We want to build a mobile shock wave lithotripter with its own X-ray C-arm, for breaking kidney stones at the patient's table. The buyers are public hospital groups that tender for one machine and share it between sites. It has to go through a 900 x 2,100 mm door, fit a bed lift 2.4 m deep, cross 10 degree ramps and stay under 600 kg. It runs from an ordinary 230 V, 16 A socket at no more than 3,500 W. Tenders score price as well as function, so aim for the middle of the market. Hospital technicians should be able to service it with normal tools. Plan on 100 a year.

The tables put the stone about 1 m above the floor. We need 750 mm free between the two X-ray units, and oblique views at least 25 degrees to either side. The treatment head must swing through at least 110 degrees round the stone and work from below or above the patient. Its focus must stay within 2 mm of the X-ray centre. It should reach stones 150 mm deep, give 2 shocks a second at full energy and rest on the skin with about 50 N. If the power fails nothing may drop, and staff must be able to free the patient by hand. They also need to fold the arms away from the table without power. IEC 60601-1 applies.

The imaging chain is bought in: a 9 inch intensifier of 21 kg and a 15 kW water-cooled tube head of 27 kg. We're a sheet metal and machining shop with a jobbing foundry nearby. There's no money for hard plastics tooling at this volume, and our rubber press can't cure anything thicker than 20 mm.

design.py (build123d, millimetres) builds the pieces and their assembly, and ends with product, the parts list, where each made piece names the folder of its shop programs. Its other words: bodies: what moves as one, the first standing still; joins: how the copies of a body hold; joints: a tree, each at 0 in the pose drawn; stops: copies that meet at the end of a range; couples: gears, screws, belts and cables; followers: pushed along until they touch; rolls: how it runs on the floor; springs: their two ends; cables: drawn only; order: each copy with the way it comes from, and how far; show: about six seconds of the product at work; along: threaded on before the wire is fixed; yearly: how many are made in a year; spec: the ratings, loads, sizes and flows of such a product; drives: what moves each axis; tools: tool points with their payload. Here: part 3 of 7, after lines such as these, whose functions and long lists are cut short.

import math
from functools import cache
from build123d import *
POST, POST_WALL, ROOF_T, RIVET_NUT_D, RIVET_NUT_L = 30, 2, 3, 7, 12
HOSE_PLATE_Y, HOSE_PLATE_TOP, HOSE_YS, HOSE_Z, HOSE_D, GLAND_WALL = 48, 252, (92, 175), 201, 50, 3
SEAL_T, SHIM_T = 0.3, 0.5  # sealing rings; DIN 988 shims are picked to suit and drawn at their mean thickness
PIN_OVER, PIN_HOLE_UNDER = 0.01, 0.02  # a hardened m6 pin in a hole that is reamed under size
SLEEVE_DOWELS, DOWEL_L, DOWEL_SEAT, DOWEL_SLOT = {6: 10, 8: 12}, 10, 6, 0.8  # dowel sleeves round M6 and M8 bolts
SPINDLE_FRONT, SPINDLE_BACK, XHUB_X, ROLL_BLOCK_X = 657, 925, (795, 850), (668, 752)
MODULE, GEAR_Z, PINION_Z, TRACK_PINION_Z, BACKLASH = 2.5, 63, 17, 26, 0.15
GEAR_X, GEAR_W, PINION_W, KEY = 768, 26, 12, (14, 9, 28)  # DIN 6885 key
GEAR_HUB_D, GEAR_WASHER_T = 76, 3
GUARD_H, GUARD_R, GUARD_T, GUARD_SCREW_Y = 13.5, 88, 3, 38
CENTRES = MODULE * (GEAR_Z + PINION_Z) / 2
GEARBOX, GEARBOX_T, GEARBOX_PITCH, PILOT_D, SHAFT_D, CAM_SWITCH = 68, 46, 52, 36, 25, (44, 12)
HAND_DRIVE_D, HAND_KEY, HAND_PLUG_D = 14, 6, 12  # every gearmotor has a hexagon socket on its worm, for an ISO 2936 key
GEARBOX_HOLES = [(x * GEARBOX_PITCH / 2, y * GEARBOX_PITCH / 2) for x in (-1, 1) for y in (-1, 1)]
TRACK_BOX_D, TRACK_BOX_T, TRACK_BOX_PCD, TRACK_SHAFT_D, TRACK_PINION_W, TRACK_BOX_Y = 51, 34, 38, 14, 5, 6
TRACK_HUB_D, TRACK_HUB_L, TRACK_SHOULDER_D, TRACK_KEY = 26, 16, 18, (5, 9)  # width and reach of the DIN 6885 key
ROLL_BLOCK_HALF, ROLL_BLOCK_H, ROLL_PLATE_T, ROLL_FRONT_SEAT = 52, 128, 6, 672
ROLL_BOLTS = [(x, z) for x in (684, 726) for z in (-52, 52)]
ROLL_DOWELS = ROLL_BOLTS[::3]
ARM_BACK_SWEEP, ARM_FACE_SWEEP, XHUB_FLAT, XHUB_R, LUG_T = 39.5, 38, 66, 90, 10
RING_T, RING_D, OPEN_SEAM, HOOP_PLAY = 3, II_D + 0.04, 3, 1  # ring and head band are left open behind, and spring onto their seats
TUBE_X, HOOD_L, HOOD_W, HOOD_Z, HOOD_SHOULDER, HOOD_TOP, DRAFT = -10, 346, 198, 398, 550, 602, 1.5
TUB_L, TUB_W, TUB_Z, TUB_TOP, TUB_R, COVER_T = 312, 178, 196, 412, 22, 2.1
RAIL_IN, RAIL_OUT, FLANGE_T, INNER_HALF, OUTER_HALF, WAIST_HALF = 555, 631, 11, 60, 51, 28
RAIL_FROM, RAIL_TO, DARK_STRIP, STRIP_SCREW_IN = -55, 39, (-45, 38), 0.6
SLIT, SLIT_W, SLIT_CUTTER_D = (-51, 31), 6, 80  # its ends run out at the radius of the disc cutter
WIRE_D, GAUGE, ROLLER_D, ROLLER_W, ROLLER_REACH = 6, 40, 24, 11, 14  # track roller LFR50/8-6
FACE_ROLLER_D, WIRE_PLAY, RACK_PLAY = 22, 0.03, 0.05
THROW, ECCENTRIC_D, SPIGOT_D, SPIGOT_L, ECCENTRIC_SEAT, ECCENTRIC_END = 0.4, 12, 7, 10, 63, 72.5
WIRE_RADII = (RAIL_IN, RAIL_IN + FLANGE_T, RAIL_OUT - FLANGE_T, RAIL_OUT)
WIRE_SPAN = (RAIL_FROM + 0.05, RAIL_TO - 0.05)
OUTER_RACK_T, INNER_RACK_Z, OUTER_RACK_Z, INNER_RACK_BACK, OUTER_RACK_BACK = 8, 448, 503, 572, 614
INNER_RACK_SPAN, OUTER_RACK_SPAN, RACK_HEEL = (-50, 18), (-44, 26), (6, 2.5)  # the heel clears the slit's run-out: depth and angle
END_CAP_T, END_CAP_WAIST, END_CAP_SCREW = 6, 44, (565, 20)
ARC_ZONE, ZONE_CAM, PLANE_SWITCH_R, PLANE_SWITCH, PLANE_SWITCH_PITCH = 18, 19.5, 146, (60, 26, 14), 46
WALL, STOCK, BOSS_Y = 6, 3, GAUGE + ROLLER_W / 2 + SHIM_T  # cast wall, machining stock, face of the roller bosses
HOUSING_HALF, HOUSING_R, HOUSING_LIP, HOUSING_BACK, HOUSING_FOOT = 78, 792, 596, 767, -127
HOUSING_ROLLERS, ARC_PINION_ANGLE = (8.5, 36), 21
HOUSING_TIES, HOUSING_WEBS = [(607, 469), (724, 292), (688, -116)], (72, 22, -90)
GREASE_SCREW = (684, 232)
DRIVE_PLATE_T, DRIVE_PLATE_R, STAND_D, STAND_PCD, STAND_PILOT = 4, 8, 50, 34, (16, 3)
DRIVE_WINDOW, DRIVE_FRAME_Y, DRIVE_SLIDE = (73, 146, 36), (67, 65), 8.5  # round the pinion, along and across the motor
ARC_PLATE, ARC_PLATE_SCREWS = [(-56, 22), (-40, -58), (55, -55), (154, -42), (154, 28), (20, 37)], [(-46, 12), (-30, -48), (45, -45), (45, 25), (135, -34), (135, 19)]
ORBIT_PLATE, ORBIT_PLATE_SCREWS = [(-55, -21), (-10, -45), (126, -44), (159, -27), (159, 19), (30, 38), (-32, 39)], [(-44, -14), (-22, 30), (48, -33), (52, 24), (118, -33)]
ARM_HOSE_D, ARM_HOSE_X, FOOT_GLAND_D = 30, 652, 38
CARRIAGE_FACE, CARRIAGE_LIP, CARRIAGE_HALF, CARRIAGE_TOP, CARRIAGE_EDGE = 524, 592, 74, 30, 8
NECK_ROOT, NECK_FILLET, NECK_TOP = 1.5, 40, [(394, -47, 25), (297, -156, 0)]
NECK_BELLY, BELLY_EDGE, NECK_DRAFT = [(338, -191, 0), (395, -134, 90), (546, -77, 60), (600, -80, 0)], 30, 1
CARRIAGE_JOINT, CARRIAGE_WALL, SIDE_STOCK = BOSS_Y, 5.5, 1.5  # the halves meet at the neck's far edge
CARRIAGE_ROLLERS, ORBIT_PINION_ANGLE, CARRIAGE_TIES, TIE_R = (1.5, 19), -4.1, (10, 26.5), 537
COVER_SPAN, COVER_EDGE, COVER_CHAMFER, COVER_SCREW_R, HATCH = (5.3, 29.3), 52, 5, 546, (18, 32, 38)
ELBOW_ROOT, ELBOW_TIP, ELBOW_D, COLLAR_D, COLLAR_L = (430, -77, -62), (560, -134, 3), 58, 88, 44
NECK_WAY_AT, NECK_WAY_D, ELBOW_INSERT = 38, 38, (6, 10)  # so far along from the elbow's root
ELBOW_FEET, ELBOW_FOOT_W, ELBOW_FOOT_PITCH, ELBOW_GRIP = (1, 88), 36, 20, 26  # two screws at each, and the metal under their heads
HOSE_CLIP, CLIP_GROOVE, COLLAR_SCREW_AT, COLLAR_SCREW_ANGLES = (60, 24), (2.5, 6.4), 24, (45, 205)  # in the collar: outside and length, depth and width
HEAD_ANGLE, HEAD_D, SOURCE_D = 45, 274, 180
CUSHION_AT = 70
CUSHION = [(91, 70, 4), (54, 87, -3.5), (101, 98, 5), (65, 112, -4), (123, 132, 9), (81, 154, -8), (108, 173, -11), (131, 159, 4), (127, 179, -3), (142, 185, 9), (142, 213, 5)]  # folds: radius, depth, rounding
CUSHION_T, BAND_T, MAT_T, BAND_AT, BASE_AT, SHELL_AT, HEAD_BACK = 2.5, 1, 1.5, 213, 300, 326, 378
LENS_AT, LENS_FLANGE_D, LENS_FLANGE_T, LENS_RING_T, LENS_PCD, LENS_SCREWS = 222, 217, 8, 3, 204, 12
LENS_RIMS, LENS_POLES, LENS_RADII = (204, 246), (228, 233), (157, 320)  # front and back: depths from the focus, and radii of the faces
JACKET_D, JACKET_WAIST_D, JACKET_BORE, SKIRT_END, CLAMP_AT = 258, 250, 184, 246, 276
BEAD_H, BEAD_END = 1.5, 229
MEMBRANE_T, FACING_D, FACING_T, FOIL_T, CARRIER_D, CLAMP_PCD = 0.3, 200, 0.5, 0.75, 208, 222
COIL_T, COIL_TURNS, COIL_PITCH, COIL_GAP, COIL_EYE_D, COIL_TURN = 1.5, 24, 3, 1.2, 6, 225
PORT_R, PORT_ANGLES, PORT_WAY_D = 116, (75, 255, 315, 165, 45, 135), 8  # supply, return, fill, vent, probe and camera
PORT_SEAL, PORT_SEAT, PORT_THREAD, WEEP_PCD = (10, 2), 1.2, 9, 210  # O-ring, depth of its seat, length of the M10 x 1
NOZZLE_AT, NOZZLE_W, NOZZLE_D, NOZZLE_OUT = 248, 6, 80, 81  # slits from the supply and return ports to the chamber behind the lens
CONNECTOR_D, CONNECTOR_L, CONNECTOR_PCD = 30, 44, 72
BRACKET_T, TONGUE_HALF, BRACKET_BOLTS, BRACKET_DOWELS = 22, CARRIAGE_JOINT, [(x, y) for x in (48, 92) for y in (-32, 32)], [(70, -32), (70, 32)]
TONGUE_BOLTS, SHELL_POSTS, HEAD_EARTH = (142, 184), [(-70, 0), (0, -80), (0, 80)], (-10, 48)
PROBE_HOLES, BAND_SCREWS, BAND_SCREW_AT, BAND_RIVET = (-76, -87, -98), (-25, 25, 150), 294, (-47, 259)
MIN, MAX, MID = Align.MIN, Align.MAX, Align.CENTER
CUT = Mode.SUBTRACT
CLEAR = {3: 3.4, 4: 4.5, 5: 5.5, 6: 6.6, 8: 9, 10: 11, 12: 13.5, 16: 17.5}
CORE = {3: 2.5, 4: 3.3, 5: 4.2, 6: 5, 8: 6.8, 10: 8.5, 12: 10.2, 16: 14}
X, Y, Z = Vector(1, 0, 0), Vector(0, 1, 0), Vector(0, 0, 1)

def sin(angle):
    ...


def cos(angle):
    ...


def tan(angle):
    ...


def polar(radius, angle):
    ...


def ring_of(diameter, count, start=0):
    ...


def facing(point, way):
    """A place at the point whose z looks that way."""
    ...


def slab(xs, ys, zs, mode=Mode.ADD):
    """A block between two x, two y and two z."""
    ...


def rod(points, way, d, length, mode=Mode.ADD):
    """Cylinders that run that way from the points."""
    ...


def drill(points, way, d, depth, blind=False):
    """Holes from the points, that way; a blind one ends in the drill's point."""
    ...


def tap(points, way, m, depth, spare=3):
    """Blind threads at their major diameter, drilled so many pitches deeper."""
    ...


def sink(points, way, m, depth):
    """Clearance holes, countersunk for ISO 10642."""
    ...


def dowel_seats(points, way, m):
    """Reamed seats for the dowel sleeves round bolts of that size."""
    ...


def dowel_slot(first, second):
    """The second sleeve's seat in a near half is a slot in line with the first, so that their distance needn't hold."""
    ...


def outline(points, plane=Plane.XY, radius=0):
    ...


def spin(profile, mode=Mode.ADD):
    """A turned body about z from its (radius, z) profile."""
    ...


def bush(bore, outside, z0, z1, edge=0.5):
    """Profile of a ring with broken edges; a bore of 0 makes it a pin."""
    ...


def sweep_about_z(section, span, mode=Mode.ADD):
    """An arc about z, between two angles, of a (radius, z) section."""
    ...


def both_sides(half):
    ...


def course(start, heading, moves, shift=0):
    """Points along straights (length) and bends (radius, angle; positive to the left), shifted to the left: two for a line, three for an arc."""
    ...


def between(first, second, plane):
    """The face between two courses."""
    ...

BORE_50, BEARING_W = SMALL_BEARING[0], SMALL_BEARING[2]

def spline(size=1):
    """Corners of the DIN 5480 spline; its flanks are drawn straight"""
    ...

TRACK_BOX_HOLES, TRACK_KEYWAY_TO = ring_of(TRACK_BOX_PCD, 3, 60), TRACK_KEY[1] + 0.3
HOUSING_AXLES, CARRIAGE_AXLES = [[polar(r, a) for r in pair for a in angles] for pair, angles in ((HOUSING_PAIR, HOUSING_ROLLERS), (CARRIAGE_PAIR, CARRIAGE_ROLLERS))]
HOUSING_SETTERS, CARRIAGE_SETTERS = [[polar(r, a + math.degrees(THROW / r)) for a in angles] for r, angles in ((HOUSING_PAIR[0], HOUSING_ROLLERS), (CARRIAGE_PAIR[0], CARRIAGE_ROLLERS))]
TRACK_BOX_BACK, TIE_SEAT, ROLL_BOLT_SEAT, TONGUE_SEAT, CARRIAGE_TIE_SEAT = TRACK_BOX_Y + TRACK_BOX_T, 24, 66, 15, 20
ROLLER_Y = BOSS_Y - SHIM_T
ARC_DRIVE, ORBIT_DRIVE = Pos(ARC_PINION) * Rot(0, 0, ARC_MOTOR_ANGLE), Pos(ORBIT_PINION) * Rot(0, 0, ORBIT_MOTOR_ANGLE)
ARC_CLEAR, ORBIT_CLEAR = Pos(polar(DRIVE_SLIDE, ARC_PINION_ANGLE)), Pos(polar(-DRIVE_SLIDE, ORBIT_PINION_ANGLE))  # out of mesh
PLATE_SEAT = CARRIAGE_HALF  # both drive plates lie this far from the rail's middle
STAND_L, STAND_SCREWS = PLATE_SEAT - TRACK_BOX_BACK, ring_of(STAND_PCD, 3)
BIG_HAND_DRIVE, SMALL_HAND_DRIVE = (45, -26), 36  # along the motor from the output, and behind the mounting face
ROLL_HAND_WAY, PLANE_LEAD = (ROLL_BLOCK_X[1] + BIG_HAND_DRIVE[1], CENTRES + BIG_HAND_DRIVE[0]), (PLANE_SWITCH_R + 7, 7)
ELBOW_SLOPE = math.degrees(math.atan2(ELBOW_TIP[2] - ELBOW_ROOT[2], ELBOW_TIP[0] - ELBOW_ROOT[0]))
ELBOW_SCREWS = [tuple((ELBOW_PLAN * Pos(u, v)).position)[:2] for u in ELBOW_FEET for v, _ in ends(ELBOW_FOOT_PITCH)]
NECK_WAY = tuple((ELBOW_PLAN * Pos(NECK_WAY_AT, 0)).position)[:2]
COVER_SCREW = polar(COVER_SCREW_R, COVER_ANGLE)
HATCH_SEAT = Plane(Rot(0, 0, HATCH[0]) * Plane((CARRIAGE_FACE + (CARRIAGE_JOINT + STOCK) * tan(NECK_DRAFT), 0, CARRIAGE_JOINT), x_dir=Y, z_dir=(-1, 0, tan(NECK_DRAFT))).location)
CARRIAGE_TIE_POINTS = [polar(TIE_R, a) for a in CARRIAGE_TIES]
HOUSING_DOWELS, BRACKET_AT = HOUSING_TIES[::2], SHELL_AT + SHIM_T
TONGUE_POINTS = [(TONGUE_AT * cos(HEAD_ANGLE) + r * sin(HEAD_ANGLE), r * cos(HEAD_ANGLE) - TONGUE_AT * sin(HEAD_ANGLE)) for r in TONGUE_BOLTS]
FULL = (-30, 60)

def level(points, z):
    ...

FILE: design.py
def housing_body(inset):
    """The housing's outside, or with an inset the room in it; it starts at the stock's face."""
    cast_back = HOUSING_BACK + 1.5
    knee = math.sqrt(HOUSING_R ** 2 - cast_back ** 2)
    with BuildPart() as part:
        with BuildSketch(Plane.XY.offset(-STOCK)) as side:
            with BuildLine():
                Polyline(polar(HOUSING_R, 36.5), (572, 492), (490, 443), (400, 360), (400, HOUSING_FOOT), (712, HOUSING_FOOT), (cast_back, -70), (cast_back, knee))
                RadiusArc((cast_back, knee), polar(HOUSING_R, 36.5), -HOUSING_R)
            make_face()
            fillet(side.vertices().filter_by(lambda v: v.X > 450), 40)
            if inset:
                offset(amount=-inset)
        extrude(amount=HOUSING_HALF + STOCK - inset, taper=DRAFT)
        fillet(part.faces().sort_by(Axis.Z)[-1].edges(), 14 - inset)
        sweep_about_z([(300, 58 - inset), (HOUSING_LIP, 65 - inset), (660, 84 - inset), (300, 90)], FULL, CUT)
        split(bisect_by=Plane((700, -62, HOUSING_HALF - inset), z_dir=(0.1, -0.2, 1)), keep=Keep.BOTTOM)
    return part.part


def bosses(body, spots, webs):
    """Drafted bosses (points, diameter, face) that grow from the tray's floor; those on the joint face run into the wall at the webs' angles."""
    with BuildPart() as part:
        for points, d, face in spots:
            if face > 0:
                with Locations(*level(points, face)):
                    Cone(d / 2, d / 2 + 90 * tan(DRAFT), 90, align=(MID, MID, MIN))
            else:
                with BuildSketch(Plane.XY.offset(face)) as plan:
                    with Locations(*[Pos(p) * Rot(0, 0, angle) * Pos(d / 2, 0) for p, angle in zip(points, webs)]):
                        SlotCenterToCenter(d, d)
                extrude(plan.sketch, 90, taper=-DRAFT)
        add(body, mode=Mode.INTERSECT)
    return part.part


HOUSING_BOSSES = [(HOUSING_AXLES[:2], 22, BOSS_Y), (HOUSING_AXLES[2:], 17, BOSS_Y), (ROLL_BOLTS, 20, ROLL_BLOCK_HALF), (HOUSING_TIES, 17, 0)]


def on_drive(drive, points):
    return [tuple((drive * Pos(p)).position)[:2] for p in points]


def plate_outline(drive, corners, z, grown=0):
    with BuildSketch(Plane.XY.offset(z), mode=Mode.PRIVATE) as sketch:
        add(outline(on_drive(drive, corners), radius=DRIVE_PLATE_R))
        if grown:
            offset(amount=grown)
    return sketch.sketch


def drive_window(drive, z):
    """The keyhole that pinion and motor pass."""
    eye, length, width = DRIVE_WINDOW
    with BuildSketch(Plane.XY.offset(z), mode=Mode.PRIVATE) as sketch:
        with Locations(drive):
            Circle(eye / 2)
            RectangleRounded(length, width, 6, align=(MIN, MID))
    return sketch.sketch


ARC_RECESS = (Pos(ARC_CLEAR.position / 2) * ARC_DRIVE, ARC_PLATE, PLATE_SEAT, DRIVE_SLIDE / 2 + 0.5)  # the plate lies flush, so that the folded arm clears the cabinet


def housing_room(far, stock=0):
    """What the core keeps free: the inside, the rail's way, the openings for spindle, pinion shaft and hose, and the far half's window for the arc drive."""
    with BuildPart() as part:
        add(housing_body(WALL + 1))
        if far:
            extrude(plate_outline(*ARC_RECESS[:2], DRIVE_FRAME_Y[0], ARC_RECESS[3] + 3), HOUSING_HALF - DRIVE_FRAME_Y[0], dir=Z, mode=CUT)
        sweep_about_z([(300, -9), (HOUSING_LIP - 1.5, -9), (HOUSING_LIP - 1.5, 58), (HOUSING_LIP - 1, 70), (300, 70)], FULL)
        sweep_about_z([(590, -9), (RAIL_OUT + 6, -9), (RAIL_OUT + 4, OUTER_HALF + 3), (590, OUTER_HALF + 5)], FULL)
        for plane, centre, d in ((Plane.YZ.offset(740), 0, GEAR_HUB_D + 6), (Plane.YZ.offset(740), CENTRES, SHAFT_D + 4), (Plane.XZ.offset(110), ARM_HOSE_X, FOOT_GLAND_D)):
            with BuildSketch(plane):
                with Locations((centre, -2)):
                    Circle(d / 2 + 2)
                    Rectangle(d + 4, 9, align=(MID, MAX))
            extrude(amount=40)
        if far:
            extrude(drive_window(ARC_CLEAR * ARC_DRIVE, HOUSING_HALF + 1), 4 * WALL, dir=-Z)
        add(bosses(housing_body(2), [(points, d, face - stock) for points, d, face in HOUSING_BOSSES], HOUSING_WEBS), mode=CUT)
    return part.part


def tray(outside, room):
    """A casting, faced at its joint."""
    add(outside)
    add(room, mode=CUT)
    split(bisect_by=Plane.XY)


def roller_seats(axles, setters, far, joint=0):
    """Threads for the fixed rollers, and reamed seats for the eccentric axles, whose nuts lie in the far half. The joint lies so far from the rail's middle."""
    tap(level(axles[2:], BOSS_Y - joint), Z, 8, 15, spare=2)
    if far:
        drill(level(setters, BOSS_Y - joint), Z, SPIGOT_D, ECCENTRIC_SEAT - BOSS_Y)
        rod(level(setters, ECCENTRIC_SEAT - joint), Z, 16, 30, CUT)
    else:
        drill(level(setters, BOSS_Y - joint), Z, SPIGOT_D, SPIGOT_L + 2, blind=True)


AXLE_JOURNAL_D, AXLE_JOURNAL_END, AXLE_SPIGOT_R, THREAD_START = 7.98, BOSS_Y - 0.2, (SPIGOT_D - 0.03) / 2, ECCENTRIC_SEAT - 2
SPIGOTS = [(0, -BOSS_Y - SPIGOT_L), (AXLE_SPIGOT_R - 0.5, -BOSS_Y - SPIGOT_L), (AXLE_SPIGOT_R, 0.5 - BOSS_Y - SPIGOT_L), (AXLE_SPIGOT_R, THREAD_START - 0.5), (3, THREAD_START),
           (3, ECCENTRIC_END - 0.6), (2.4, ECCENTRIC_END), (0, ECCENTRIC_END)]


def make_eccentric_axle():
    """It carries a roller on each journal, and its spigots are thrown toward +x. A screwdriver holds its slot while the nut is locked."""
    shoulder = ROLLER_Y - ROLLER_W
    with BuildPart() as part:
        spin(both_sides([(0, AXLE_JOURNAL_END), (AXLE_JOURNAL_D / 2, AXLE_JOURNAL_END), (AXLE_JOURNAL_D / 2, shoulder), (ECCENTRIC_D / 2, shoulder)]))
        revolve(Pos(THROW, 0) * outline(SPIGOTS, Plane.XZ), Axis((THROW, 0, 0), Z))
        slab((-5, 5), (-0.75, 0.75), (ECCENTRIC_END - 2, ECCENTRIC_END), CUT)
    return part.part


def make_drive_plate(corners, screws):
    """z = 0 is its outside; the plug in it covers the hand drive."""
    with BuildPart() as part:
        extrude(outline(corners, radius=DRIVE_PLATE_R), DRIVE_PLATE_T, dir=Z)
        sink(level(screws + STAND_SCREWS, 0), Z, 5, DRIVE_PLATE_T)
        drill([(0, 0, 0)], Z, STAND_PILOT[0], DRIVE_PLATE_T)
        drill([(SMALL_HAND_DRIVE, 0, 0)], Z, HAND_PLUG_D, DRIVE_PLATE_T)
    return part.part


PILOT_R = STAND_PILOT[0] / 2 - 0.03
STAND = [(0, -STAND_PILOT[1]), (PILOT_R - 0.5, -STAND_PILOT[1]), (PILOT_R, 0.5 - STAND_PILOT[1]), (PILOT_R, 0), *bush(0, STAND_D, 0, STAND_L)[:-1]]


def make_drive_stand():
    """It holds a gearbox off its plate."""
    with BuildPart() as part:
        spin(STAND)
        tap(level(STAND_SCREWS, 0), Z, 5, 14)
        tap(level(TRACK_BOX_HOLES, STAND_L), -Z, 4, 12)
    return part.part


def machined_housing(far):
    """What both halves get: a flat land on the back for the gear guard and the plane switch, and the seats of rollers and dowels."""
    tray(housing_body(0), housing_room(far))
    split(bisect_by=Plane.YZ.offset(HOUSING_BACK), keep=Keep.BOTTOM)
    drill([(HOUSING_BACK, CENTRES, GUARD_SCREW_Y), (HOUSING_BACK, PLANE_SWITCH_R, PLANE_SWITCH_PITCH / 2)], -X, 4, WALL + 1)
    roller_seats(HOUSING_AXLES, HOUSING_SETTERS, far)
    dowel_seats(level(HOUSING_DOWELS if far else HOUSING_DOWELS[:1], 0), Z, 6)


def make_near_housing():
    with BuildPart() as part:
        machined_housing(False)
        drill(level([GREASE_SCREW], HOUSING_HALF), -Z, 5, WALL + 1)
        tap(level(ROLL_BOLTS, ROLL_BLOCK_HALF), Z, 8, 15, spare=2)
        extrude(dowel_slot(*HOUSING_DOWELS), DOWEL_SEAT, dir=Z, mode=CUT)
        tap(level(HOUSING_TIES, 0), Z, 6, 23)
    return part.part


def make_far_housing():
    with BuildPart() as part:
        machined_housing(True)
        extrude(plate_outline(*ARC_RECESS), 2 * DRIVE_PLATE_T, dir=Z, mode=CUT)
        drill(level(on_drive(ARC_DRIVE, ARC_PLATE_SCREWS), PLATE_SEAT), -Z, 5, 2 * WALL)
        drill(level([ROLL_HAND_WAY], HOUSING_HALF), -Z, HAND_PLUG_D, WALL + 1)
        drill([(HOUSING_BACK, *PLANE_LEAD)], -X, 5, WALL + 1)
        dowel_seats(level(ROLL_DOWELS, ROLL_BLOCK_HALF), Z, 8)
        for points, face, seat, m, head in ((ROLL_BOLTS, ROLL_BLOCK_HALF, ROLL_BOLT_SEAT, 8, 14), (HOUSING_TIES, 0, TIE_SEAT, 6, 11)):
            drill(level(points, face), Z, CLEAR[m], seat - face)
            rod(level(points, seat), Z, head, 60, CUT)
        mirror(about=Plane.XZ, mode=Mode.REPLACE)
    return part.part


def carriage_body(far, inset=0, stock=0):
    """One half of carriage and neck, or with an inset the room in it. It runs on into the head, and starts at the joint's stock."""
    depth, root, crown = CARRIAGE_HALF + CARRIAGE_JOINT * (-1 if far else 1), polar(CARRIAGE_FACE, NECK_ROOT), polar(CARRIAGE_FACE, CARRIAGE_TOP)
    corners, past = NECK_TOP + NECK_BELLY, 2 * CARRIAGE_LIP - RAIL_IN
    with BuildPart() as part:
        with BuildSketch(Plane.XY.offset(-STOCK)) as side:
            with BuildLine():
                Polyline(root, *[(x, y) for x, y, _ in corners[:-1]], (past, corners[-1][1]), (past, past * tan(CARRIAGE_TOP)), crown)
                RadiusArc(crown, root, CARRIAGE_FACE)
            make_face()
            for x, y, rounding in [(*root, NECK_FILLET), (*crown, CARRIAGE_EDGE + 3), *corners]:
                if rounding:
                    fillet(side.vertices().sort_by_distance((x, y))[0], rounding)
            if inset:
                offset(amount=-inset)
        extrude(amount=depth + STOCK + stock - inset, dir=Z)
        draft([face for face in part.faces() if abs(face.normal_at().Z) < 0.5], Plane.XY.offset(-STOCK), NECK_DRAFT)
        mouth = Vector(polar(1, 90 - HEAD_ANGLE))
        rim = [edge for edge in part.faces().sort_by(Axis.Z)[-1].edges() if edge.center().X < CARRIAGE_LIP + 20 and edge.center().dot(mouth) > HEAD_D / 2 - 20]
        belly = [edge for edge in rim if edge.center().Y < 0.35 * edge.center().X - 225]
        fillet([edge for edge in rim if edge not in belly], max(CARRIAGE_EDGE - inset, 3))
        fillet([part.edges().sort_by_distance(edge.center())[0] for edge in belly], max((CARRIAGE_EDGE if far else BELLY_EDGE) - inset, 3))
        lip = CARRIAGE_LIP + 2 * inset
        sweep_about_z([(lip + (STOCK + 1) * tan(NECK_DRAFT), -STOCK - 1), (800, -STOCK - 1), (800, 130), (lip - 130 * tan(NECK_DRAFT), 130)], FULL, CUT)
    return part.part


def carriage_bosses(far):
    """Points, diameter and face; the far half's lie flush with the joint."""
    face = 0 if far else CARRIAGE_JOINT + BOSS_Y
    return [(CARRIAGE_AXLES[:2], 19 if far else 17, face), (CARRIAGE_AXLES[2:], 17, face), (TONGUE_POINTS, 20 if far else 17, face), *[(ELBOW_SCREWS, 12, NEAR_DEPTH - ELBOW_GRIP)] * (not far)]


NEAR_DEPTH, FAR_DEPTH = CARRIAGE_HALF + CARRIAGE_JOINT, CARRIAGE_HALF - CARRIAGE_JOINT


def carriage_room(far, stock=0):
    """What the core keeps free: the inside, the rail's way, the seat on the head, and the far half's window for the orbit drive."""
    middle = CARRIAGE_JOINT * (-1 if far else 1)
    with BuildPart() as part:
        add(carriage_body(far, CARRIAGE_WALL))
        if far:
            extrude(plate_outline(ORBIT_DRIVE, ORBIT_PLATE, middle + DRIVE_FRAME_Y[1], 6), FAR_DEPTH, dir=Z, mode=CUT)
            extrude(drive_window(ORBIT_CLEAR * ORBIT_DRIVE, FAR_DEPTH + 3), 3 * WALL, dir=-Z)
        sweep_about_z([(RAIL_IN - 6, -12), (RAIL_IN - 4.5, middle + INNER_HALF + 7), (700, middle + INNER_HALF + 7), (700, -12)], FULL)
        with Locations(facing((*polar(200, -HEAD_ANGLE), middle), (*polar(1, -HEAD_ANGLE), 0))):
            Cylinder(HEAD_D / 2 + 0.5, 250, align=(MID, MID, MIN))
        for points, d, face in carriage_bosses(far):
            with Locations(*level(points, face - stock - (face == stock == 0))):
                Cone(d / 2, d / 2 + 40 * tan(NECK_DRAFT), 40, align=(MID, MID, MIN), mode=CUT)
        with BuildSketch(Plane.XY.offset(-STOCK - 1)) as webs:
            with Locations(*[Pos(p) * Rot(0, 0, angle + 180) * Pos(5, 0) for p, angle in zip(CARRIAGE_TIE_POINTS, CARRIAGE_TIES)]):
                SlotCenterToCenter(10, 15)
        extrude(webs.sketch, NEAR_DEPTH + 5, taper=-NECK_DRAFT / 2, mode=CUT)
    return part.part


def make_near_carriage():
    with BuildPart() as part:
        tray(carriage_body(False), carriage_room(False))
        roller_seats(CARRIAGE_AXLES, CARRIAGE_SETTERS, False, -CARRIAGE_JOINT)
        dowel_seats(level(CARRIAGE_TIE_POINTS[:1], 0), Z, 6)
        extrude(dowel_slot(*CARRIAGE_TIE_POINTS), DOWEL_SEAT, dir=Z, mode=CUT)
        tap(level(TONGUE_POINTS, CARRIAGE_JOINT + TONGUE_HALF), Z, 8, 16, spare=2)
        tap(level(CARRIAGE_TIE_POINTS, 0), Z, 6, 23)
        tap(level([COVER_SCREW], NEAR_DEPTH), -Z, 4, 11)
        drill(level(ELBOW_SCREWS, NEAR_DEPTH), -Z, CLEAR[5], ELBOW_GRIP)
        drill(level([NECK_WAY], NEAR_DEPTH), -Z, NECK_WAY_D, 12)
        drill([HATCH_SEAT.origin], -HATCH_SEAT.z_dir, 4, CARRIAGE_WALL + 1)
    return part.part


def make_far_carriage():
    """Its side is faced for the orbit drive's plate."""
    with BuildPart() as part:
        tray(carriage_body(True, stock=SIDE_STOCK), carriage_room(True))
        split(bisect_by=Plane.XY.offset(FAR_DEPTH), keep=Keep.BOTTOM)
        roller_seats(CARRIAGE_AXLES, CARRIAGE_SETTERS, True, CARRIAGE_JOINT)
        dowel_seats(level(CARRIAGE_TIE_POINTS, 0), Z, 6)
        dowel_seats(level(TONGUE_POINTS, 0), Z, 8)
        drill(level(on_drive(ORBIT_DRIVE, ORBIT_PLATE_SCREWS), FAR_DEPTH), -Z, 5, PLATE_SEAT - DRIVE_FRAME_Y[1])
        tap(level([COVER_SCREW], FAR_DEPTH), -Z, 4, 11)
        for points, seat, m, head in ((TONGUE_POINTS, TONGUE_SEAT, 8, 14), (CARRIAGE_TIE_POINTS, CARRIAGE_TIE_SEAT, 6, 11)):
            drill(level(points, 0), Z, CLEAR[m], seat)
            rod(level(points, seat), Z, head, 60, CUT)
        mirror(about=Plane.XZ, mode=Mode.REPLACE)
    return part.part


# ---- Rail: its pieces lie about z, in the arc's plane
WIRE_GROOVE, RACK_SLOT, SLIT_HALF = WIRE_D / 2 + WIRE_PLAY, OUTER_RACK_T / 2 + RACK_PLAY, SLIT_W / 2 + RACK_PLAY
SLIT_PATH_R = INNER_RACK_BACK - SLIT_CUTTER_D / 2
RUN_OUT = math.degrees(math.acos((RAIL_IN ** 2 + SLIT_PATH_R ** 2 - SLIT_CUTTER_D ** 2 / 4) / (2 * RAIL_IN * SLIT_PATH_R)))
SLIT_PATH = (SLIT[0] + RUN_OUT, SLIT[1] - RUN_OUT)


def rail_section(grooved=True, waist=WAIST_HALF):
    """(radius, z) corners of the H section. The wires' grooves and the outer rack's slot are milled after rolling, and so are square"""
    slot = RACK_SLOT

    def groove(radius, into, way):
        return [(radius + into * depth * WIRE_GROOVE, GAUGE + way * across * WIRE_GROOVE) for depth, across in ((0, -1), (1, -1), (1, 1), (0, 1))] * grooved

    r0, r1, r2, r3 = WIRE_RADII
    half = [(r0, INNER_HALF - 2), (r0 + 2, INNER_HALF), (r1 - 2, INNER_HALF), (r1, INNER_HALF - 2),
            *groove(r1, -1, -1), (r1, waist), (r2, waist), *groove(r2, 1, 1), (r2, OUTER_HALF - 2), (r2 + 2, OUTER_HALF), (r3 - 2, OUTER_HALF), (r3, OUTER_HALF - 2),
            *groove(r3, -1, -1), *[(r3, slot), (OUTER_RACK_BACK, slot)] * grooved]
    return both_sides(half)


RAIL_VOIDS = [[(r, s * z) for r, z in ((576, 10), (582, 4), (610, 4), (616, 10), (622, 10), (622, 23), (576, 23))] for s in (-1, 1)]


def end_screws():
    """Mouth and way of the four screws in the rail's ends."""
    return [((*polar(END_CAP_SCREW[0], angle), s * END_CAP_SCREW[1]), (*polar(1, angle + into), 0)) for angle, into in ((RAIL_FROM, 90), (RAIL_TO, -90)) for s in (-1, 1)]


STRIP_SCREWS = [polar((RAIL_IN + RAIL_OUT) / 2, a) for a in (DARK_STRIP[0] + STRIP_SCREW_IN, DARK_STRIP[1] - STRIP_SCREW_IN)]


def make_rail():
    with BuildPart() as part:
        sweep_about_z(rail_section(), (RAIL_FROM, RAIL_TO))
        for void in RAIL_VOIDS:
            sweep_about_z(void, (RAIL_FROM - 1, RAIL_TO + 1), CUT)
        sweep_about_z(both_sides([(SLIT_PATH_R, SLIT_HALF), (INNER_RACK_BACK, SLIT_HALF)]), SLIT_PATH, CUT)
        rod(level([polar(SLIT_PATH_R, a) for a in SLIT_PATH], -SLIT_HALF), Z, SLIT_CUTTER_D, 2 * SLIT_HALF, CUT)
        for mouth, way in end_screws():
            tap([mouth], way, 5, 12)
        for s in (-1, 1):
            drill(level(STRIP_SCREWS, s * WAIST_HALF), Z * -s, 3, 5)
    return part.part


def make_wire(radius):
    with BuildPart() as part:
        with BuildSketch(Plane.XZ.rotated((0, 0, WIRE_SPAN[0]))):
            with Locations((radius, 0)):
                Circle(WIRE_D / 2)
        revolve(axis=Axis.Z, revolution_arc=WIRE_SPAN[1] - WIRE_SPAN[0])
    return part.part


def rack_gaps(count, span, mesh_angle):
    """Angles of the tooth gaps; one faces the pinion. A rack begins and ends in the middle of a gap, so that it has no land for a tooth to meet."""
    step = 360 / count
    return [mesh_angle + k * step for k in range(math.ceil((span[0] - mesh_angle) / step + 0.5), math.floor((span[1] - mesh_angle) / step + 0.5))]


def rack_gap(count, out, angle):
    """Corners of one gap; out is 1 where the teeth point outward."""
    pitch, half = MODULE * count / 2, math.pi * MODULE / 4 + BACKLASH / 2
    return [polar(pitch + out * h, angle + side * math.degrees((half + h * tan(20)) / pitch)) for side, h in ((-1, MODULE), (-1, -1.25 * MODULE), (1, -1.25 * MODULE), (1, MODULE))]


def rack_back(back, gaps, heel):
    """The three points of the back's arc, and the corners at the rack's start."""
    start = gaps[0] + heel[1]
    return [polar(back, a) for a in (gaps[-1], (start + gaps[-1]) / 2, start)], [polar(back - heel[0], gaps[0])] * (heel[0] > 0)


def rack(count, out, back, span, mesh_angle, thickness, heel=(0, 0)):
    root, gaps = MODULE * (count / 2 - out * 1.25), rack_gaps(count, span, mesh_angle)
    arc, corner = rack_back(back, gaps, heel)
    with BuildPart() as part:
        with BuildSketch():
            with BuildLine():
                Polyline(arc[-1], *corner, polar(root, gaps[0]), *[p for a in gaps for p in rack_gap(count, out, a)][2:-2], polar(root, gaps[-1]), arc[0])
                ThreePointArc(*arc)
            make_face()
        extrude(amount=thickness, dir=Z)
    return part.part


INNER_RACK = (INNER_RACK_Z, -1, INNER_RACK_BACK - RACK_PLAY, INNER_RACK_SPAN, ORBIT_PINION_ANGLE, SLIT_W, RACK_HEEL)
OUTER_RACK = (OUTER_RACK_Z, 1, OUTER_RACK_BACK + RACK_PLAY, OUTER_RACK_SPAN, ARC_PINION_ANGLE, OUTER_RACK_T)


def make_inner_rack():
    return rack(*INNER_RACK)


def make_outer_rack():
    return rack(*OUTER_RACK)


def make_dark_strip():
    with BuildPart() as part:
        sweep_about_z([(WIRE_RADII[1] + 1, 0), (WIRE_RADII[2] - 1, 0), (WIRE_RADII[2] - 1, 1), (WIRE_RADII[1] + 1, 1)], DARK_STRIP)
        drill(level(STRIP_SCREWS, 0), Z, CLEAR[3], 1)
    return part.part


def make_end_cap():
    """It stands across the channels, so that no roller can leave the rail."""
    with BuildPart() as part:
        extrude(outline(rail_section(False, END_CAP_WAIST)), END_CAP_T, dir=Z)
        sink([(END_CAP_SCREW[0], s * END_CAP_SCREW[1], END_CAP_T) for s in (-1, 1)], -Z, 5, END_CAP_T)
    return part.part


COVER_FACE, COVER_HALF, HATCH_T, HATCH_SEAT_R = CARRIAGE_FACE - 0.3 - COVER_T, CARRIAGE_HALF + COVER_T, 2.1, CARRIAGE_FACE


def make_side_cover():
    """It lies round one edge of the carriage, about the angle of its screw; turned over it is the far one."""
    half, f, h, c, t = (COVER_SPAN[1] - COVER_SPAN[0]) / 2, COVER_FACE, COVER_HALF, COVER_CHAMFER, COVER_T
    with BuildPart() as part:
        sweep_about_z([(f, COVER_EDGE), (f, h - c), (f + c, h), (CARRIAGE_LIP, h), (CARRIAGE_LIP, h - t), (f + c + 0.4 * t, h - t), (f + t, h - c - 0.4 * t), (f + t, COVER_EDGE)], (-half, half))
        drill([(COVER_SCREW_R, 0, h)], -Z, CLEAR[4], t)
    return part.part


def make_carriage_hatch():
    """Its back is curved to the carriage's face, and its screw stops the hole through which the rack is greased."""
    with BuildPart() as part:
        extrude(outline(both_sides([(-HATCH[2] / 2, HATCH[1] / 2), (HATCH[2] / 2, HATCH[1] / 2)]), radius=4), HATCH_T, dir=Z)
        rod([(0, -HATCH[1], HATCH_SEAT_R)], Y, 2 * HATCH_SEAT_R, 2 * HATCH[1], Mode.INTERSECT)
        drill([(0, 0, 0)], Z, CLEAR[4], HATCH_T)
    return part.part


ELBOW_WAY = (Vector(ELBOW_TIP) - Vector(ELBOW_ROOT)).normalized()
ELBOW_L = (Vector(ELBOW_TIP) - Vector(ELBOW_ROOT)).length
ELBOW_PLANE = Plane(ELBOW_TIP, x_dir=Y.cross(ELBOW_WAY), z_dir=-ELBOW_WAY)


def make_elbow():
    """It stands on its mouth. Its root and its web lie on the neck's flat side, each on two screws, and its collar holds the hose's ribbed clip."""
    bore, big, small, end = HOSE_D / 2 + 0.5, COLLAR_D / 2, ELBOW_D / 2, ELBOW_L + 8
    seat, floor, local = HOSE_CLIP[0] / 2 + 0.2, COLLAR_SCREW_AT + HOSE_CLIP[1] / 2, ELBOW_PLANE.to_local_coords
    inward = local(Vector(ELBOW_TIP) + Y)
    side = Plane((ELBOW_ROOT[0], 0, ELBOW_ROOT[2]), x_dir=(cos(ELBOW_SLOPE), 0, sin(ELBOW_SLOPE)), z_dir=(-sin(ELBOW_SLOPE), 0, cos(ELBOW_SLOPE)))
    web = [(30, -CARRIAGE_HALF), (ELBOW_FEET[1] + 9, -CARRIAGE_HALF), (ELBOW_FEET[1] + 9, -105), (30, -85)]
    with BuildPart() as part:
        spin([(0, 0), (big - 6, 0), (big, 8), (big, COLLAR_L - 14), (big - 4, COLLAR_L - 5), (small, COLLAR_L + 2), (small, end - 2), (small - 2, end), (0, end)])
        fillet(part.edges().filter_by(GeomType.CIRCLE).filter_by(lambda e: e.radius > big - 4.5), 8)
        extrude(ELBOW_PLANE.location.inverse() * outline(web, side), ELBOW_FOOT_W / 2, both=True)
        spin([(0, 0), (seat, 0), (seat, floor), (bore, floor), (bore, COLLAR_L - 4), (bore - 3, COLLAR_L), (bore - 3, end - 36), (0, end - 14)], CUT)
        split(bisect_by=Plane(local(Vector(0, -CARRIAGE_HALF, 0)), z_dir=inward), keep=Keep.BOTTOM)
        drill([local(Vector(x, -CARRIAGE_HALF, z)) for x, z in ELBOW_SCREWS], -inward, ELBOW_INSERT[0], ELBOW_INSERT[1] + 1)
        rod([local(Vector(NECK_WAY[0], -CARRIAGE_HALF, NECK_WAY[1]) - side.x_dir * k) for k in (0, 6)], -inward, NECK_WAY_D, 14, CUT)
        for screw in COLLAR_SCREWS:
            for d, depth in ((INSERT_D, INSERT_L - 0.5), (CLEAR[6], big - seat + 1)):
                drill([screw.position], -Plane(screw).z_dir, d, depth)
    return part.part


COLLAR_SCREWS, INSERT_D, INSERT_L = [Rot(0, 0, a) * facing((COLLAR_D / 2, 0, COLLAR_SCREW_AT), X) for a in COLLAR_SCREW_ANGLES], 8, 13


# ---- Therapy head: the focus is its origin, and it lies below, on z
def back(profile):
    return [(r, -depth) for r, depth in profile]


SKIRT_D = JACKET_D + 2 * CUSHION_T - 0.5  # the clamp squeezes the skirt by a fifth, half from each side
SKIRT = [(SKIRT_D / 2 + BEAD_H, BAND_AT), (SKIRT_D / 2 + BEAD_H, BEAD_END - 1), (SKIRT_D / 2, BEAD_END + 2), (SKIRT_D / 2, SKIRT_END)]  # it hooks over the jacket's bead


def cushion_body(inset):
    """The cushion's outside, or with an inset its inside."""
    line = [Vector(r, -depth) for r, depth, *_ in [(0, CUSHION_AT), *CUSHION, *SKIRT]]
    inward = [(b - a).normalized().cross(Z) for a, b in zip(line, line[1:])]
    line = [line[0] - Y * inset, *[p + (u + v) * (inset / (1 + u.dot(v))) for p, u, v in zip(line[1:], inward, inward[1:])], line[-1] - X * inset]
    with BuildPart() as part:
        with BuildSketch(Plane.XZ) as section:
            Polygon((0, -SKIRT_END), *line[::-1], align=None)
            for corner, (_, _, rounding) in zip(line[1:], CUSHION):
                fillet(section.vertices().sort_by_distance(corner)[0], abs(rounding - inset))
        revolve(axis=Axis.Z)
    return part.part


def make_cushion():
    with BuildPart() as part:
        add(cushion_body(0))
        add(cushion_body(CUSHION_T), mode=CUT)
    return part.part


RING_AT, LENS_R = LENS_AT - LENS_FLANGE_T, JACKET_BORE / 2 - 0.1
LENS = back([(0, LENS_RIMS[0]), (LENS_R - 0.5, LENS_RIMS[0]), (LENS_R, LENS_RIMS[0] + 0.5), (LENS_R, RING_AT), (LENS_FLANGE_D / 2, RING_AT), (LENS_FLANGE_D / 2, LENS_AT),
             (LENS_R, LENS_AT), (LENS_R, LENS_RIMS[1] - 0.5), (LENS_R - 0.5, LENS_RIMS[1]), (0, LENS_RIMS[1])])

def make_lens():
    """One biconcave piece, which also shuts the source chamber off from the cushion. Sound runs 0.55 times as fast in water as in acrylic,
    so all rays of the plane wave reach the focus within 0.15 mm of path."""
    with BuildPart() as part:
        with BuildSketch(Plane.XZ):
            Polygon(*LENS[::-1], align=None)
            for pole, radius, way in zip(LENS_POLES, LENS_RADII, (1, -1)):
                with Locations((0, way * radius - pole)):
                    Circle(radius, mode=CUT)
        revolve(axis=Axis.Z)
        drill(level(ring_of(LENS_PCD, LENS_SCREWS), -RING_AT), -Z, CLEAR[4], LENS_FLANGE_T)
    return part.part


def make_lens_ring():
    with BuildPart() as part:
        with BuildSketch(Plane.XY.offset(-RING_AT)):
            Circle(LENS_FLANGE_D / 2)
            Circle(JACKET_BORE / 2, mode=CUT)
            with Locations(*ring_of(LENS_PCD, LENS_SCREWS)):
                Circle(CLEAR[4] / 2, mode=CUT)
        extrude(amount=LENS_RING_T)
    return part.part


# From the water back: rubber facing, membrane, foil, coil. The membrane's rim is clamped on the bare face of the earthed base, so it screens the water from the coil.
# The foil is three bonded films, 27 kV/mm at 20 kV, and is glued to the carrier for 9 mm beyond the coil's bed.
MEMBRANE_AT, COIL_AT = CLAMP_AT - MEMBRANE_T, CLAMP_AT + FOIL_T
FACING_AT = MEMBRANE_AT - FACING_T
SEAL_BORE, SEAL_CORD, SEAL_SEAT = 188, 3, 2.4
JACKET = back([(SEAL_BORE / 2 + SEAL_CORD, LENS_AT), (JACKET_D / 2 - 2, LENS_AT), (JACKET_D / 2 + BEAD_H, BEAD_END - 3), (JACKET_D / 2 + BEAD_H, BEAD_END - 1.5), (JACKET_D / 2, BEAD_END), (JACKET_D / 2, SKIRT_END + 2),
               (JACKET_WAIST_D / 2, SKIRT_END + 9), (JACKET_WAIST_D / 2, MEMBRANE_AT - 0.5), (JACKET_WAIST_D / 2 - 0.5, MEMBRANE_AT), (FACING_D / 2 + 0.2, MEMBRANE_AT), (FACING_D / 2 + 0.2, FACING_AT),
               (SEAL_BORE / 2 + SEAL_CORD, FACING_AT), (SEAL_BORE / 2 + SEAL_CORD, FACING_AT - SEAL_SEAT), (JACKET_BORE / 2, FACING_AT - SEAL_SEAT), (JACKET_BORE / 2, LENS_AT + SEAL_SEAT), (SEAL_BORE / 2 + SEAL_CORD, LENS_AT + SEAL_SEAT)])
PORTS = SUPPLY, RETURN, FILL, VENT, PROBE, CAMERA = [polar(PORT_R, a) for a in PORT_ANGLES]
WET_PORTS, PORT_SEAT_D, CAMERA_THREAD = PORTS[:5], PORT_SEAL[0] + 2 * PORT_SEAL[1], 10


def make_water_jacket():
    """The coolant enters the closed source chamber by one slit, sweeps the membrane and leaves by the other.
    The cushion has ports of its own, flush in the jacket's face behind the lens ring, where its face can't reach them."""
    with BuildPart() as part:
        spin(JACKET)
        tap(level(ring_of(CLAMP_PCD, 12), -MEMBRANE_AT), Z, 6, 14)
        tap(level(ring_of(LENS_PCD, LENS_SCREWS), -LENS_AT), -Z, 4, 11)
        drill(level([SUPPLY, RETURN], -MEMBRANE_AT), Z, PORT_WAY_D, MEMBRANE_AT - NOZZLE_AT, blind=True)
        rod([(*polar(NOZZLE_OUT, a), -NOZZLE_AT) for a in PORT_ANGLES[:2]], -Z, NOZZLE_D, NOZZLE_W, CUT)
        drill(level([FILL, VENT, PROBE], -MEMBRANE_AT), Z, PORT_WAY_D, MEMBRANE_AT - LENS_AT)
        rod(level(WET_PORTS, -MEMBRANE_AT), Z, PORT_SEAT_D, PORT_SEAT, CUT)
        drill(level([CAMERA], -LENS_AT), -Z, CORE[8], MEMBRANE_AT - LENS_AT)
        rod(level([CAMERA], -LENS_AT), -Z, 8, CAMERA_THREAD, CUT)
    return part.part


BASE_D, LEAD_WAY_D = HEAD_D - 5.2, 56
BASE = back([(CARRIER_D / 2 + 0.55, CLAMP_AT), (JACKET_WAIST_D / 2 + 2.5, CLAMP_AT), (JACKET_WAIST_D / 2 + 3, CLAMP_AT + 0.5), (JACKET_WAIST_D / 2 + 3, BASE_AT - 13), (BASE_D / 2 - 1, BASE_AT - 13), (BASE_D / 2, BASE_AT - 12), (BASE_D / 2, SHELL_AT - 1),
             (BASE_D / 2 - 1, SHELL_AT), (LEAD_WAY_D / 2 + 1, SHELL_AT), (LEAD_WAY_D / 2, SHELL_AT - 1), (LEAD_WAY_D / 2, BASE_AT), (CARRIER_D / 2 + 0.05, BASE_AT), (CARRIER_D / 2 + 0.05, CLAMP_AT + 0.5)])
CLAMP_SEAT, PROBE_AT, PORT_CORE = CLAMP_AT + 38, 313, 9


def make_head_base():
    """It is the water's manifold too: O-rings seal its ways to the jacket's, and the fittings stand free on its back."""
    with BuildPart() as part:
        spin(BASE)
        drill(level(ring_of(CLAMP_PCD, 12), -CLAMP_AT), -Z, CLEAR[6], SHELL_AT - CLAMP_AT)
        rod(level(ring_of(CLAMP_PCD, 12), -CLAMP_SEAT), -Z, 11, 20, CUT)
        drill(level(PORTS, -CLAMP_AT), -Z, PORT_WAY_D, SHELL_AT - CLAMP_AT)
        drill(level(WET_PORTS, -SHELL_AT), Z, PORT_CORE, PORT_THREAD + 3, blind=True)
        rod(level(WET_PORTS, -SHELL_AT), Z, 10, PORT_THREAD, CUT)
        drill([(*polar(COIL_LEADS[1][0], COIL_TURN), -BASE_AT)], -Z, 13, SHELL_AT - BASE_AT)
        tap(level(BRACKET_BOLTS, -SHELL_AT), Z, 8, 15)
        drill(level(BRACKET_DOWELS, -SHELL_AT), Z, 6, 12, blind=True)
        tap(level(SHELL_POSTS + [HEAD_EARTH] + CONNECTOR_SCREWS, -SHELL_AT), Z, 5, 12)
        for angles, depth, m in ((BAND_SCREWS, BAND_SCREW_AT, 4), (PROBE_HOLES, PROBE_AT, 5)):  # for the band, and for the ultrasound arm
            for a in angles:
                tap([(*polar(BASE_D / 2, a), -depth)], (*polar(-1, a), 0), m, 9)
    return part.part


COIL_START = SOURCE_D / 2 - COIL_TURNS * COIL_PITCH - (COIL_PITCH - COIL_GAP)
BED_D = SOURCE_D + 10
CARRIER = back([(BED_D / 2, COIL_AT), (CARRIER_D / 2, COIL_AT), (CARRIER_D / 2, BASE_AT - 0.5), (CARRIER_D / 2 - 0.5, BASE_AT), (0, BASE_AT), (0, COIL_AT + COIL_T), (BED_D / 2, COIL_AT + COIL_T)])
COIL_LEADS = [(COIL_START - 1.5, 0), (SOURCE_D / 2 + 1.5, 0)]
CONNECTOR = polar(COIL_LEADS[0][0], COIL_TURN)
CONNECTOR_SCREWS = [(CONNECTOR[0] + x, CONNECTOR[1] + y) for x, y in ring_of(CONNECTOR_PCD, 2, COIL_TURN - 90)]


def make_coil_carrier():
    with BuildPart() as part:
        spin(CARRIER)
        drill(level(COIL_LEADS, -COIL_AT), -Z, 6, BASE_AT - COIL_AT)
    return part.part


def make_coil():
    """A flat spiral of half circles, with a pad for the lead at each end. Under the membrane it has 3.4 uH and 0.6 Ohm, so 1.2 uF at 20 kV drive 8.9 kA through it."""
    turns = [(COIL_START + COIL_PITCH * (k + 0.5) / 2, 180) for k in range(2 * COIL_TURNS)]
    with BuildPart() as part:
        extrude(between(*[course((COIL_START, 0), 90, turns, shift) for shift in (0, COIL_GAP - COIL_PITCH)], Plane.XY), COIL_T, dir=Z)
        rod(level(COIL_LEADS, 0), Z, COIL_EYE_D, COIL_T)
    return part.part


def make_membrane():
    with BuildPart() as part:
        with BuildSketch():
            Circle(JACKET_WAIST_D / 2 + 2)
            for points, d in ((ring_of(CLAMP_PCD, 12), CLEAR[6]), (PORTS, PORT_SEAT_D + 0.5)):
                with Locations(*points):
                    Circle(d / 2, mode=CUT)
        extrude(amount=MEMBRANE_T)
    return part.part


def make_disc(d, t):  # the membrane's facing and the insulating foil
    with BuildPart() as part:
        rod([(0, 0, 0)], Z, d, t)
    return part.part


def hoop(d, t, length, gap=0.2):
    """A rolled shell along z from 0, with its seam on +x."""
    half = math.degrees(gap / d)
    sweep_about_z([(d / 2 - t, 0), (d / 2, 0), (d / 2, length), (d / 2 - t, length)], (half, 360 - half))


def band_layer(d, t, screw_hole):
    """Band and contact mat stand on their rear edges."""
    with BuildPart() as part:
        hoop(d, t, BASE_AT - BAND_AT, OPEN_SEAM)
        for a, depth, hole in [(a, BAND_SCREW_AT, screw_hole) for a in BAND_SCREWS] + [(*BAND_RIVET, 3)]:
            drill([(*polar(d / 2, a), BASE_AT - depth)], (*polar(-1, a), 0), hole, t)
    return part.part


HEAD_BAND_D = HEAD_D - 2 * MAT_T


def make_head_band():
    return band_layer(HEAD_BAND_D, BAND_T, CLEAR[4])


def make_contact_mat():
    return band_layer(HEAD_D, MAT_T, 9)


SHELL_NOTCH_HALF, SHELL_NOTCH_AT = TONGUE_HALF + 2, 369


def shell_body(inset):
    with BuildPart() as part:
        with BuildSketch(Plane.XZ) as section:
            Polygon(*back([(0, SHELL_AT + 1), (BASE_D / 2 - 1 - inset, SHELL_AT + 1), (BASE_D / 2 - 8 - inset, HEAD_BACK - inset), (0, HEAD_BACK - inset)]), align=None)
            fillet(section.vertices().group_by(Axis.Y)[0].sort_by(Axis.X)[-1], 12 - inset)
        revolve(axis=Axis.Z)
    return part.part


def make_head_shell():
    with BuildPart() as part:
        add(shell_body(0))
        add(shell_body(COVER_T), mode=CUT)
        slab((110, BASE_D), (-SHELL_NOTCH_HALF, SHELL_NOTCH_HALF), (-SHELL_NOTCH_AT, -SHELL_AT), CUT)
        drill(level(SHELL_POSTS, -HEAD_BACK), Z, CLEAR[5], COVER_T)
        drill(level(ring_of(WEEP_PCD, 4)[1:], -HEAD_BACK), Z, CLEAR[5], COVER_T)  # a leak drips out here
    return part.part


def make_spacer(bore, outside, length):
    with BuildPart() as part:
        spin(bush(bore, outside, 0, length))
    return part.part


def make_head_bracket():
    """z = 0 faces the head's base; the shims between them bring the focus onto the isocentre. Its tongue is dowelled and bolted between the neck's halves."""
    with BuildPart() as part:
        extrude(outline(both_sides([(34, 44), (102, 44), (122, TONGUE_HALF), (TONGUE_BOLTS[1] + 11, TONGUE_HALF)]), radius=8), BRACKET_T, dir=-Z)
        drill(level(BRACKET_BOLTS, 0), -Z, CLEAR[8], BRACKET_T)
        drill(level(BRACKET_DOWELS, 0), -Z, 6, BRACKET_T)
        drill([(r, -TONGUE_HALF, -BRACKET_T / 2) for r in TONGUE_BOLTS], Y, CLEAR[8], 2 * TONGUE_HALF)
        dowel_seats([(r, TONGUE_HALF, -BRACKET_T / 2) for r in TONGUE_BOLTS], -Y, 8)
    return part.part


# ---- Bought parts, modelled simply
CAP_HEADS = {3: (5.5, 2.5), 4: (7, 3), 5: (8.5, 4), 6: (10, 5), 8: (13, 6), 10: (16, 8), 16: (24, 14)}  # ISO 4762: head, key
BUTTON_HEADS = {3: (5.7, 2), 4: (7.6, 2.5), 5: (9.5, 3), 6: (10.5, 4), 8: (14, 5)}  # ISO 7380 and, for the key, ISO 10642


@cache
def make_screw(size):
    standard, numbers = size.split(" M")
    m, length = map(int, numbers.split("x"))
    shank = [(0, -length), (0.42 * m, -length), (m / 2, 0.08 * m - length)]
    head, key = (CAP_HEADS if standard == "ISO4762" else BUTTON_HEADS)[m]
    top = {"ISO4762": m, "ISO7380": 0.55 * m, "ISO10642": 0}[standard]
    crown = {"ISO4762": [(m / 2, 0), (head / 2, 0), (head / 2, 0.9 * m), (0.45 * head, m)],
             "ISO7380": [(m / 2, 0), (head / 2, 0), (head / 2, 0.08 * m), (0.44 * head, 0.24 * m), (0.22 * head, top)],
             "ISO10642": [(m / 2, -0.62 * m), (1.12 * m, 0)]}[standard]
    with BuildPart() as part:
        spin(shank + crown + [(0, top)])
        with BuildSketch(Plane.XY.offset(top)):
            RegularPolygon(key / 2, 6, major_radius=False)
        extrude(amount=-0.55 * m if standard == "ISO4762" else -0.35 * m, mode=CUT)
    return part.part


def make_tapping_screw():
    with BuildPart() as part:
        spin([(0, -13), (2.1, -9.6), (2.1, 0), (4, 0), (4, 1.6), (2.4, 3.1), (0, 3.1)])
    return part.part


def make_nut(m, flats, high):
    with BuildPart() as part:
        with BuildSketch():
            RegularPolygon(flats / 2, 6, major_radius=False)
            Circle(m / 2, mode=CUT)
        extrude(amount=high)
    return part.part


def make_round(bore, outside, z0, z1, edge=0.3):
    with BuildPart() as part:
        spin(bush(bore, outside, z0, z1, edge))
    return part.part


def make_rivet_nut():  # drawn as it is before setting, without its bulge
    return make_round(5, RIVET_NUT_D + 0.04, -RIVET_NUT_L, 0)


def make_bearing_ring(size, outer):
    """A tapered roller bearing's cone with its rollers, or its cup; the rollers' large ends lie at z = 0."""
    bore, outside, width, front = size[0] / 2, size[1] / 2, size[2], size[2] - size[3]
    big, small = outside - 3.5, outside - 7.5
    cup = [(big + (small - big) * front / width + 0.04, front), (outside, front), (outside, width - 1), (outside - 1, width), (small + 0.04, width)]
    with BuildPart() as part:
        spin(cup if outer else [(bore + 1, 0), (big, 0), (small, width), (bore, width), (bore, 1)])
    return part.part


def make_bearing_seal(size):
    """A steel sealing ring, clamped behind the cone; its lip runs on the cup's face."""
    bore, rim, lip = size[0] / 2 + 0.05, size[1] / 2 - 1, size[2] - size[3] - 0.05
    with BuildPart() as part:
        spin([(bore, -SEAL_T), (rim, -SEAL_T), (rim, lip), (rim - SEAL_T, lip), (rim - SEAL_T, 0), (bore, 0)])
    return part.part


def make_shim(size):
    return make_round(size[0] + 0.05, size[1], 0, SHIM_T, 0.05)


def make_dowel_sleeve(m):
    return make_round(CLEAR[m], SLEEVE_DOWELS[m] + PIN_OVER, 0, DOWEL_L)


def make_circlip(size):  # drawn without its eyes
    groove, t, breadth = size
    with BuildPart() as part:
        with BuildSketch():
            Circle(groove / 2)
            with Locations((breadth / 3, 0)):
                Circle(groove / 2 - 2 * breadth / 3, mode=CUT)
            Polygon((0, 0), polar(groove, -15), polar(groove, 15), align=None, mode=CUT)
        extrude(amount=t)
    return part.part


def make_locknut():
    with BuildPart() as part:
        spin(bush(BORE_50, 70, 0, 11))
        with PolarLocations(35, 4):
            Box(5, 6, 22, mode=CUT)
    return part.part


def make_key():
    with BuildPart() as part:
        with BuildSketch():
            SlotOverall(KEY[2], KEY[0] + 0.02)  # tight in its P9 keyway
        extrude(amount=KEY[1])
    return part.part


def make_roller():
    """A grooved track roller on its inner ring, z = 0 toward the boss."""
    with BuildPart() as part:
        spin(bush(8, ROLLER_D, 0, ROLLER_W, 0.3))
        with Locations((0, 0, ROLLER_W / 2)):
            Torus(ROLLER_REACH, WIRE_D / 2 + WIRE_PLAY, mode=CUT)
    return part.part


def make_face_roller():
    return make_round(8, FACE_ROLLER_D, 0, ROLLER_W, 0.5)


# Gearmotors: the output looks along +z from the mounting face, the motor lies along +x.
BIG_AXIS, SMALL_AXIS = (-20, -26), (0, -TRACK_BOX_T / 2)
BIG_STACK = {"motor": (46, 56, 118), "brake": (40, 118, 136), "encoder": (32, 136, 148)}
SMALL_STACK = {"motor": (33, 46, 100), "brake": (31, 100, 116), "encoder": (28, 116, 128), "end switch": (28, 128, 142)}


def hand_drive(point, way):
    """A boss on the worm's neck. Pushed into it, a key uncouples motor and brake, and turns the worm, which still holds the load."""
    rod([point], -way, HAND_DRIVE_D, 12)
    with BuildSketch(Plane(point, z_dir=way), mode=Mode.PRIVATE) as socket:
        RegularPolygon(HAND_KEY / 2, 6, major_radius=False)
    extrude(socket.sketch, -8, mode=CUT)


def make_gearbox():
    with BuildPart() as part:
        with BuildSketch():
            RectangleRounded(GEARBOX, GEARBOX, 5)
        extrude(amount=-GEARBOX_T)
        rod([(0, 0, 0)], Z, PILOT_D - 0.1, 4)
        rod([(0, *BIG_AXIS)], X, 44, BIG_STACK["motor"][1])  # worm and planetary stage
        hand_drive((BIG_HAND_DRIVE[0], BIG_AXIS[0] - 24, BIG_HAND_DRIVE[1]), -Y)
        rod([(0, 0, -GEARBOX_T)], -Z, CAM_SWITCH[0], CAM_SWITCH[1], CUT)
        rod([(0, 0, -40)], Z, SHAFT_D + 6.1, 40, CUT)
        rod([(0, 0, -1)], Z, SHAFT_D + 0.1, 6, CUT)
        rod(level(GEARBOX_HOLES, 0), -Z, 6, 12, CUT)
    return part.part


def make_track_gearbox():
    with BuildPart() as part:
        rod([(0, 0, 0)], -Z, TRACK_BOX_D, TRACK_BOX_T)
        rod([(0, *SMALL_AXIS)], X, 32, SMALL_STACK["motor"][1])
        hand_drive((SMALL_HAND_DRIVE, 0, -TRACK_BOX_T - 2), -Z)
        rod([(0, 0, -30)], Z, TRACK_SHOULDER_D + 6.1, 26, CUT)
        rod([(0, 0, -5)], Z, TRACK_SHOULDER_D + 0.1, 6, CUT)
        drill(level(TRACK_BOX_HOLES, 0), -Z, CLEAR[4], TRACK_BOX_T)
        rod(level(TRACK_BOX_HOLES, 0), -Z, 7.5, 8, CUT)
    return part.part


def make_can(stack, axis, which):
    d, start, end = stack[which]
    with BuildPart() as part:
        rod([(start, *axis)], X, d, end - start)
        chamfer(part.faces().sort_by(Axis.X)[-1].edges(), 1)
    return part.part


def make_cam_switch():
    """Two cams on the gearbox's back, geared down from its output, open at the axis's ends."""
    return make_round(0, CAM_SWITCH[0], -GEARBOX_T - CAM_SWITCH[1], -GEARBOX_T, 1)


TILT_SHAFT_L, ROLL_SHAFT_L = XHUB_X[0] + LUG_T - (GEAR_X + GEAR_W - PINION_W), GEAR_X + PINION_W - ROLL_BLOCK_X[1]
TRACK_SHAFT_L, END_THREAD = TRACK_BOX_Y - TRACK_PINION_W / 2 + TRACK_HUB_L, 16  # each to its pinion's outer face; the shaft ends 0.5 short of it


def output(d, inside, shoulder):
    """A gearmotor's output shaft, from inside its case to the shoulder."""
    spin([(0, inside[0] + 0.05), (d / 2 + 3, inside[0] + 0.05), (d / 2 + 3, inside[1] - 0.05), (d / 2, inside[1] - 0.05), (d / 2, shoulder), (0, shoulder)])


def make_splined_output(length):
    with BuildPart() as part:
        output(SHAFT_D, (-40, 0), length - PINION_W)
        extrude(outline(spline(0.995), Plane.XY.offset(length - PINION_W)), PINION_W - 0.5, dir=Z)
        rod([(0, 0, length - 0.5)], -Z, 6, END_THREAD, CUT)
    return part.part


def make_keyed_output():
    shoulder, end = TRACK_SHAFT_L - TRACK_HUB_L, TRACK_SHAFT_L - 0.5
    with BuildPart() as part:
        output(TRACK_SHOULDER_D, (-30, -4), shoulder)
        spin(bush(0, TRACK_SHAFT_D - 0.03, shoulder - 1, end))
        slab((0, TRACK_KEY[1]), (0.02 - TRACK_KEY[0] / 2, TRACK_KEY[0] / 2 - 0.02), (shoulder + 0.5, end - 0.5))
        rod([(0, 0, end)], -Z, 5, END_THREAD, CUT)
    return part.part
